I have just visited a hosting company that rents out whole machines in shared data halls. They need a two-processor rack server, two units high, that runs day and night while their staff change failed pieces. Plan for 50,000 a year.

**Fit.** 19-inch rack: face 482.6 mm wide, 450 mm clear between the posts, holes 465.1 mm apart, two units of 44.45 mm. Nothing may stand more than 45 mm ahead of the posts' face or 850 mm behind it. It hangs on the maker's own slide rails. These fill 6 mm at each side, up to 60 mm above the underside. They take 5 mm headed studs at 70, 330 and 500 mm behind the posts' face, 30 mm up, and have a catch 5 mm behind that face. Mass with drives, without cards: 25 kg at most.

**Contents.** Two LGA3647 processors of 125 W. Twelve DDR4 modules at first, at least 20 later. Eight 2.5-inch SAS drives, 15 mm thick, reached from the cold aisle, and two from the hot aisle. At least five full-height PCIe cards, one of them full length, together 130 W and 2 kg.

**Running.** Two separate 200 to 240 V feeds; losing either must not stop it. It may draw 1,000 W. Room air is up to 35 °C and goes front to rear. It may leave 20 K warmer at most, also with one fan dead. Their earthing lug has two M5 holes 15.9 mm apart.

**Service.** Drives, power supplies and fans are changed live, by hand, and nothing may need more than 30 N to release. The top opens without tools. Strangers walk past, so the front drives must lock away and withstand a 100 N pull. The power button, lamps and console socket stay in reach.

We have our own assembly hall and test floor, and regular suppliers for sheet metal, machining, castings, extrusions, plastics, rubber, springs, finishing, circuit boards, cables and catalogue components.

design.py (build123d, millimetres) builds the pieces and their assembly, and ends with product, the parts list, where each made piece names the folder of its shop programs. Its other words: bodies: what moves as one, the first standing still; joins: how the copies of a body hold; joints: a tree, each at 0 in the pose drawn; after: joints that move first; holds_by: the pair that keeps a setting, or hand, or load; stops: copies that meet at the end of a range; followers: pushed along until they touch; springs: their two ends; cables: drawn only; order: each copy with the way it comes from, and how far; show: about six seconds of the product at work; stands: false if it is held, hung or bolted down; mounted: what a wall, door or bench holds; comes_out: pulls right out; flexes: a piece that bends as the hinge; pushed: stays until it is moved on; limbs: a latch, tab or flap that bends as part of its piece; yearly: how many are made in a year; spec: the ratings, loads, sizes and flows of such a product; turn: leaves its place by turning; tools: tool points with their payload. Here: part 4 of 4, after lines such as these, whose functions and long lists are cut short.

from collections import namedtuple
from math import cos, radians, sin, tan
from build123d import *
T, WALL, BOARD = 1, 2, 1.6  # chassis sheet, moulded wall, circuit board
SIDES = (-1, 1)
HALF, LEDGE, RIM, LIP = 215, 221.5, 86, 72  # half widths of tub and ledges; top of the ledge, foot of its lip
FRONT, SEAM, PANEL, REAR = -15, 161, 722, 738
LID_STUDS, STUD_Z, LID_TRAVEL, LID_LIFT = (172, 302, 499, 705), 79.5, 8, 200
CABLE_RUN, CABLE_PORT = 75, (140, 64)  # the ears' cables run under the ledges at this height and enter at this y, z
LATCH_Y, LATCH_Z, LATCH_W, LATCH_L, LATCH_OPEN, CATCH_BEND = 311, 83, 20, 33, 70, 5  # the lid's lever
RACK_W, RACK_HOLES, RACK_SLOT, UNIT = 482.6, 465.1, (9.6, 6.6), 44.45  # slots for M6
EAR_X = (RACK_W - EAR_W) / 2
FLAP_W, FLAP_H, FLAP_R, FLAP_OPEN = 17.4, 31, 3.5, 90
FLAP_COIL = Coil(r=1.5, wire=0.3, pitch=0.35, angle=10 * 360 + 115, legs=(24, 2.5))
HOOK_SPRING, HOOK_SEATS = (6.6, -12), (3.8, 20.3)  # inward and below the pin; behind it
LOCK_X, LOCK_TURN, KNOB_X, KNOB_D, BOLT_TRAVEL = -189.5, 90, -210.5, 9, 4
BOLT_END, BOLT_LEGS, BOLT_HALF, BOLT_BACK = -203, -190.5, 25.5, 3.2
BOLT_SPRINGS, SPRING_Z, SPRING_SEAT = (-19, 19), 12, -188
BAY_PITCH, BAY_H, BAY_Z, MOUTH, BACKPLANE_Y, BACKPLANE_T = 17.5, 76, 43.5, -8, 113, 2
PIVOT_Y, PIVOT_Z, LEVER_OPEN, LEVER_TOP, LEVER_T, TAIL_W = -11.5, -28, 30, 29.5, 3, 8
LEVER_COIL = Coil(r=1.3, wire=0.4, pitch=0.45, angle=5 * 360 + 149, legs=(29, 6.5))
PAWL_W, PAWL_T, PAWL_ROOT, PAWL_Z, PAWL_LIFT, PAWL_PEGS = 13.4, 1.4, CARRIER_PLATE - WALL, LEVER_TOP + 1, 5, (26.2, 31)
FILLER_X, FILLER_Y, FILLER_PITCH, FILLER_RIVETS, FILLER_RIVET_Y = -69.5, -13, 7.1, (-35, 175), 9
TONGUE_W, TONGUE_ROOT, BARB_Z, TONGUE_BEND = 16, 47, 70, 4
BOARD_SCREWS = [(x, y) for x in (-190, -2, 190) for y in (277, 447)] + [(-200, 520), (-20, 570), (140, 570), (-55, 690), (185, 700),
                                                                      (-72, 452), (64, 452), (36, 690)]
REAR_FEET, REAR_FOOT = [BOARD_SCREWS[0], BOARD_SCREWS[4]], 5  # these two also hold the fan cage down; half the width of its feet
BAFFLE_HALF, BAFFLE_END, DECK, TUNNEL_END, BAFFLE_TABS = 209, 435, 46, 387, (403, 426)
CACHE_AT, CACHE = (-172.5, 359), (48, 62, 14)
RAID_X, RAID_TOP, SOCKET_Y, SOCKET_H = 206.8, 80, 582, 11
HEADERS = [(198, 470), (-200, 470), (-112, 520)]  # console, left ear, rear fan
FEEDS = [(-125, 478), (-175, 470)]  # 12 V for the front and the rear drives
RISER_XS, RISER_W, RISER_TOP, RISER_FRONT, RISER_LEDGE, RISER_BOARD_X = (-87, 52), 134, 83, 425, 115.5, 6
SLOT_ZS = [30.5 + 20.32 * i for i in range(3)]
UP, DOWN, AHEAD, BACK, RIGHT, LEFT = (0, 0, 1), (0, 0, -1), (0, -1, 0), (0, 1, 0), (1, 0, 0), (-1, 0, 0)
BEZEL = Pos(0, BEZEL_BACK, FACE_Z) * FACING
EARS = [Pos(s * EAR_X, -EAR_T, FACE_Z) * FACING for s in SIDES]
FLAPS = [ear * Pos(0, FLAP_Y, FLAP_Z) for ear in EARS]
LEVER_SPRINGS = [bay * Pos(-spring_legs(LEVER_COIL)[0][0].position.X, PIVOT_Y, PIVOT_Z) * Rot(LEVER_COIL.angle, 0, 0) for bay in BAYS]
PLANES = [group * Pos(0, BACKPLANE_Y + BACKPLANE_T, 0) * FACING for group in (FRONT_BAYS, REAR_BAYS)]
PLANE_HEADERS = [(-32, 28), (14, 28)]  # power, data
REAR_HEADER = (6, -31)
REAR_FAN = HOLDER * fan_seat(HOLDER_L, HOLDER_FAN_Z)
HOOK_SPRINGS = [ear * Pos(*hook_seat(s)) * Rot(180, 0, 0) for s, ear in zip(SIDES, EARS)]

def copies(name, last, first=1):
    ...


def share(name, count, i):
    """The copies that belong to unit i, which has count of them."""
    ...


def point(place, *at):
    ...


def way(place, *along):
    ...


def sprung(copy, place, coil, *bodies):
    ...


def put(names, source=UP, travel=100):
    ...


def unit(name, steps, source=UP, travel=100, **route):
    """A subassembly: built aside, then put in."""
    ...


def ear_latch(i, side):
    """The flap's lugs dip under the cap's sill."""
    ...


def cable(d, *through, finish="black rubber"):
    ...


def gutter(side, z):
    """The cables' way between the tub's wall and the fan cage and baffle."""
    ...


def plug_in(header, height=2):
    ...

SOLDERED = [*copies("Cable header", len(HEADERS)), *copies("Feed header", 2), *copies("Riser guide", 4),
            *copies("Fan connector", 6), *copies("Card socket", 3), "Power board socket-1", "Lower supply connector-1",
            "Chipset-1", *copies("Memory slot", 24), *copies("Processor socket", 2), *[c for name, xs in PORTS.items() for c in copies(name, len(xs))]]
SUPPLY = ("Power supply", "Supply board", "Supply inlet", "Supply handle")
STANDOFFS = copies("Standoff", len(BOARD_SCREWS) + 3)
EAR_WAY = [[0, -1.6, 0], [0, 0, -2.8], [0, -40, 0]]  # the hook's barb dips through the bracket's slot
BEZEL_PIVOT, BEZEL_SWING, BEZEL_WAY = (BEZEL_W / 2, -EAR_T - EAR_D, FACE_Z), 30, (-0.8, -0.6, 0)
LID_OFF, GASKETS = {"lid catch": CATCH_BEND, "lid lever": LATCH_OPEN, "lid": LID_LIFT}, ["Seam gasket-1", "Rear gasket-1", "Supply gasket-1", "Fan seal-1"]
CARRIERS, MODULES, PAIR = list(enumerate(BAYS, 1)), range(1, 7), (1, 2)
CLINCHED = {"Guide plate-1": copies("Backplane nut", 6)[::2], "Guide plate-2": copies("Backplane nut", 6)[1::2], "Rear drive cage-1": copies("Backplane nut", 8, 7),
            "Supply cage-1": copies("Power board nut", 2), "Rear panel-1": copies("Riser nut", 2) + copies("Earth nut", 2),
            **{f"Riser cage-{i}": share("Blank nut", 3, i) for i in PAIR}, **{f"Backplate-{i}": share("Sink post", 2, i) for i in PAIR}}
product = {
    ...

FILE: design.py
    "springs": [
        *[{"copy": f"Bolt spring-{i}", "from": ["bolt", point(BEZEL, BOLT_END, y, SPRING_Z)], "to": ["bezel", point(BEZEL, SPRING_SEAT, y, SPRING_Z)]} for i, y in enumerate(BOLT_SPRINGS, 1)],
        *[{"copy": f"Hook spring-{i}", "from": ["chassis", point(place, 0, 0, 0)], "to": [f"hook {i}", point(place, 0, 0, HOOK_SEATS[1] - HOOK_SEATS[0])]} for i, place in enumerate(HOOK_SPRINGS, 1)],
        *[sprung(f"Flap spring-{i}", place, FLAP_COIL, "chassis", f"flap {i}") for i, place in enumerate(FLAPS, 1)],
        *[sprung(f"Lever spring-{i}", place, LEVER_COIL, f"carrier {i}", f"lever {i}") for i, place in enumerate(LEVER_SPRINGS, 1)],
    ],

    "cables": [
        *[cable(3.2, (point(ear, 0, 19.5, 11), BACK), ((s * (EAR_X - 8), -9, CABLE_RUN), (-s, 0.6, 0)), *[((s * (HALF + 2.7), y, CABLE_RUN), BACK) for y in (0, 90)],
                ((s * 219.5, CABLE_PORT[0] - 18, CABLE_PORT[1] + 1), BACK), ((s * (HALF - T / 2), *CABLE_PORT), (-0.45 * s, 1, 0)),
                ((s * 208, CABLE_PORT[0] + 22, 50), (0, 1, -1.5)), *gutter(s, 19), plug_in(header, 16), plug_in(header))
          for s, ear, header in zip(SIDES, EARS, HEADERS[1::-1])],
        cable(4.5, (point(PLANES[0], *PLANE_HEADERS[0], -2), BACK), ((-172, 140, 65), BACK), *gutter(-1, 12), ((-180, 452, 22), RIGHT), plug_in(FEEDS[0], 18), plug_in(FEEDS[0])),
        cable(4.5, (point(PLANES[0], *PLANE_HEADERS[1], -2), BACK), ((-120, 145, 60), BACK), ((-60, 168, 14), RIGHT), ((185, 168, 13), RIGHT), *gutter(1, 12),
              ((204, 462, 45), UP), ((RAID_X - 7, 490, 62), BACK)),
        cable(4, (point(PLANES[1], REAR_HEADER[0], REAR_HEADER[1] - 2, -3.5), UP), ((-112, 590, 81), AHEAD), ((-118, 545, 81), AHEAD), ((-160, 485, 45), AHEAD),
              plug_in(FEEDS[1], 18), plug_in(FEEDS[1]), finish="#b8386a plastic"),
        cable(4, (point(PLANES[1], REAR_HEADER[0] + 4.5, REAR_HEADER[1] - 2, -3.5), UP), ((-107.5, 590, 81), AHEAD), ((-100, 545, 81), AHEAD), ((-104, 485, 22), AHEAD),
              ((-90, 467, 13), RIGHT), ((160, 468, 13), RIGHT), ((RAID_X - 7, 490, 70), BACK)),
        cable(2.5, (point(REAR_FAN, 10.5, 0, -10.5), AHEAD), plug_in(HEADERS[2], 14), plug_in(HEADERS[2])),
        cable(3, ((CACHE_AT[0] + 14, CACHE_AT[1] + CACHE[1] / 2, DECK + 7), BACK), ((-140, 440, 52), BACK), ((-100, 456, 14), RIGHT), ((160, 460, 14), RIGHT),
              ((RAID_X - 7, 490, 54), BACK), finish="#c0281e plastic"),
    ],
    "order": [
        put("Tub-1"), put(STANDOFFS, DOWN, 10), put(copies("Rail stud", 3), LEFT, 10), put(copies("Rail stud", 6, 4), RIGHT, 10),
        *unit("supply cage", [put("Supply cage-1"), put(CLINCHED["Supply cage-1"], BACK, 5), put("Supply shelf-1", BACK, 180)]),
        *unit("rear cage", [put("Rear drive cage-1"), put(CLINCHED["Rear drive cage-1"], BACK, 5)]),
        *unit("rear panel", [put("Rear panel-1"), put(copies("Riser nut", 2), DOWN, 5), put(copies("Earth nut", 2), AHEAD, 5)]),
        *unit("drive cage", [put("Guide plate-1"), put(CLINCHED["Guide plate-1"], AHEAD, 5), put("Filler-1"),
                             *unit("roof", [put("Guide plate-2"), put(CLINCHED["Guide plate-2"], AHEAD, 5)]),
                             put(copies("Filler rivet", 2), DOWN, 10), put(copies("Filler rivet", 4, 3), UP, 10)]),
        put(copies("Cage rivet", 6), DOWN, 10), put(copies("Wall rivet", 4), LEFT, 10), put(copies("Wall rivet", 8, 5), RIGHT, 10),
        put("Front cover-1"), put(copies("Cage rivet", 12, 7), UP, 10), put(copies("Skirt rivet", 2), LEFT, 10), put(copies("Skirt rivet", 4, 3), RIGHT, 10),
        put("Ear bracket-1", LEFT, 30), put(copies("Ear rivet", 4), LEFT, 10), put("Ear bracket-2", RIGHT, 30), put(copies("Ear rivet", 8, 5), RIGHT, 10),
        put("Grommet-1", LEFT, 10), put("Grommet-2", RIGHT, 10),
        *unit("left ear", [put("Left ear cap-1"), *ear_latch(1, LEFT), put("Light pipe-1", BACK, 30), put(copies("Button", 2), BACK, 30),
                           *unit("panel", [put("Panel board-1"), *[put([f"Switch-{i}", f"Switch plunger-{i}"], AHEAD, 10) for i in PAIR]], BACK, 30),
                           put(copies("Panel screw", 2), BACK, 30)], path=EAR_WAY),
        *unit("right ear", [put("Right ear cap-1"), *ear_latch(2, RIGHT), put("Console socket-1", BACK, 30), put(copies("Console post", 2), AHEAD, 10)], path=EAR_WAY),
        put(copies("Cap screw", 4), BACK, 12),
        *unit("backplane", [put("Backplane-1"), put(copies("Drive connector", 8), AHEAD, 15), put(["Backplane feed-1", "Backplane header-1"], BACK, 15)], path=[[0, 70, 0], [0, 0, 100]]),
        {"put": copies("Backplane screw", 6), "path": [[0, 70, 0], [0, 0, 100]]},
        *unit("rear backplane", [put("Rear backplane-1"), put(copies("Drive connector", 10, 9), BACK, 15), put("Backplane header-2", AHEAD, 15)], path=[[0, -12, 0], [0, 0, 100]]),
        {"put": copies("Backplane screw", 8, 7), "path": [[0, -20, 0], [0, 0, 100]]},
        *unit("motherboard", [put("Motherboard-1"), put(SOLDERED, UP, 25), put("Chipset sink-1"),
                              put(copies("Insulator", 2), DOWN, 10),
                              *[step for i in PAIR for step in unit(f"backplate {i}", [put(f"Backplate-{i}"), put(share("Sink post", 2, i), UP, 10)], DOWN, 30)]], path=[[0, -30, 0], [0, 0, 100]]),
        put(copies("Board screw", len(BOARD_SCREWS) - len(REAR_FEET))), put(copies("Processor", 2)),
        *[step for i in PAIR for step in unit(f"sink {i}", [put(f"Sink base-{i}"), put(share("Heat pipe", 3, i)), put(f"Sink fins-{i}"),
                                                            put(share("Sink spring", 4, i)), put(share("Sink screw", 4, i)), put(share("Sink clip", 4, i), LEFT, 10)])],
        put(copies("Memory module", 12)),
        *unit("power board", [put("Power board-1"), put("Upper supply connector-1", BACK, 25)], path=[[0, 0, 9], [0, -25, 0], [0, 0, 90]]),
        put(copies("Power board screw", 2), AHEAD, 10), put("RAID card-1"), put(["Card clip-1", "Card bar-1"]), put(copies("Card screw", 4), RIGHT, 10),
        *unit("rear fan", [put("Rear fan holder-1"), put(["Rear fan-1", "Rear fan rotor-1"], BACK, 40), put(share("Fan screw", 2, 7), AHEAD, 10)]), put("Holder screw-1"),
        *unit("fan cage", [put("Fan cage front-1"), put(copies("Fan divider", 7), BACK, 10), put("Fan cage rear-1", BACK, 10), put("Latch post-1"), put("Post gusset-1", DOWN, 60)]),
        put(copies("Fan cage screw", 2) + copies("Rear foot screw", 2)), put(copies("End cover", 2)),
        *[step for i in MODULES for step in unit(f"fan module {i}", [put(f"Fan housing-{i}"), put([f"Fan-{i}", f"Fan rotor-{i}", f"Fan plug-{i}"], DOWN, 80),
                                                                     put(share("Fan screw", 2, i), AHEAD, 10)])],
        *unit("baffle", [put("Air baffle-1"), put(copies("Card retainer", 2)), put(copies("Retainer screw", 2), DOWN, 50), put("Cache capacitor-1")]),
        *[step for i in PAIR for step in unit(f"riser {i}", [
            put(f"Riser cage-{i}"), put(share("Riser standoff", 3, i), LEFT, 10), put(share("Blank nut", 3, i), LEFT, 5), put(f"Riser grip-{i}"),
            *unit(f"riser board {i}", [put(f"Riser board-{i}"), put(share("Expansion slot", 3, i), RIGHT, 15)], RIGHT, 140),
            put(share("Riser board screw", 3, i), RIGHT, 140), put(share("Slot blank", 3, i), RIGHT, 130), put(share("Blank screw", 3, i), RIGHT, 20)])],
        put(copies("Riser screw", 2)), *[put([f"{name}-{i}" for name in (*SUPPLY, "Supply latch")], BACK, 200) for i in PAIR],
        *[{"group": f"drive {i}", "steps": [
            put(f"Carrier-{i}"), put(f"Carrier leaf-{i}", way(bay, *UP), 10),
            *unit(f"handle {i}", [put(f"Carrier lever-{i}"), {"put": [f"Lever spring-{i}"], "path": [way(bay, 0, 0, 6), way(bay, 0, 30, 0)]}], way(bay, *AHEAD), 30),
            put(f"Carrier pin-{i}", RIGHT, 20), {"put": [f"Carrier latch-{i}"], "path": [way(bay, 0, -4, 0), way(bay, 0, 0, 20)]},
            put(f"Drive light pipe-{i}", way(bay, *UP), 10), put(f"Drive-{i}", RIGHT, 20),
            put(share("Drive screw", 4, i)[:2], way(bay, *DOWN), 10), put(share("Drive screw", 4, i)[2:], way(bay, *UP), 10)]} for i, bay in CARRIERS],
        put([f"@drive {i}" for i, _ in CARRIERS[:8]], AHEAD, 130), put([f"@drive {i}" for i, _ in CARRIERS[8:]], BACK, 130),
        *unit("lid", [put("Lid-1"), put(copies("Lid stud", 4), LEFT, 10), put(copies("Lid stud", 8, 5), RIGHT, 10),
                      *unit("latch", [put("Latch cup-1"), put("Latch slide-1"), put("Lid lever-1"), put("Lid pin-1", RIGHT, 30)], DOWN, 20), put(copies("Cup rivet", 4), UP, 10),
                      put(GASKETS[0], AHEAD, 10), put(GASKETS[1:], DOWN, 20)], path=[[0, LID_TRAVEL, 0], [0, 0, 60]]),
        *unit("bezel", [put("Bezel-1"), put(copies("Grille", 2), BACK, 20), put(copies("Bezel stiffener", 2), BACK, 20), put(copies("Grille screw", 8), BACK, 20),
                        put(["Lock barrel-1", "Lock plug-1"], AHEAD, 20), put("Lock nut-1", BACK, 20), put("Lock cam-1", BACK, 20),
                        put("Bezel bolt-1", BACK, 20), put(copies("Bolt spring", 2), BACK, 20),
                        put("Bolt plate-1", BACK, 10), put(copies("Plate screw", 2), BACK, 10)],
              turn={"at": BEZEL_PIVOT, "axis": UP, "angle": BEZEL_SWING}, path=[[40 * c for c in BEZEL_WAY]]),
    ],
    "show": [
        {"light": True, "seconds": 0.3},
        {"move": {f"flap {i}": FLAP_OPEN for i in PAIR}, "seconds": 0.4},
        {"move": {f"flap {i}": 0 for i in PAIR}, "seconds": 0.3},
        {"move": {"key": LOCK_TURN, "lid catch": CATCH_BEND}, "seconds": 0.4},
        {"move": {"bolt": BOLT_TRAVEL, "lid lever": LATCH_OPEN}, "seconds": 0.5},
        {"move": {"bezel.turn": BEZEL_SWING}, "seconds": 0.5},
        {"move": {"bezel.slide": 200, "lid": LID_LIFT}, "seconds": 1},
        {"move": {"pawl 6": PAWL_LIFT, "tongue 4": TONGUE_BEND}, "seconds": 0.2},
        {"move": {"lever 6": LEVER_OPEN}, "seconds": 0.5},
        {"move": {"carrier 6": 100, "fan 4": 80}, "seconds": 1.2},
        {"move": {f"rotor {i}": 1440 for i in MODULES if i != 4}, "seconds": 1.5, "steady": True},
    ],
    "stands": False,
    "mounted": copies("Rail stud", 6),  # the rails carry it; the ears' hooks keep it from sliding out
    "spec": {
        "size": [RACK_W, None, RIM + T], "grams": 20900, "volts": 230, "watts": 810,  # with 150 W of cards and all fans at full speed
        "mates": [["Ear bracket-1", "rack 19 2U"], ["Drive-1", "drive 2.5"], ["Power supply-1", "CRPS"], ["Supply cage-1", "CRPS bay"],
                  ["Memory module-1", "DIMM"], ["Network jack-1", "RJ45 jack"], ["Supply inlet-1", "C14"], ["Fan-1", "fan 60"], ["Slot blank-1", "PCIe bracket"]],
        "swap": {"pull": AHEAD, "grip": "Carrier lever-6", "release": "pawl 6", "tools": False},
        "air": {"in": AHEAD, "watts": 810, "rise": 15, "inlet": 35},
        "flows": [{"of": "air", "in": [71, FILLER_Y + 5, BAY_Z], "out": [RISER_XS[1] + 63, PANEL - 6, SLOT_ZS[1]]}],
    },
}
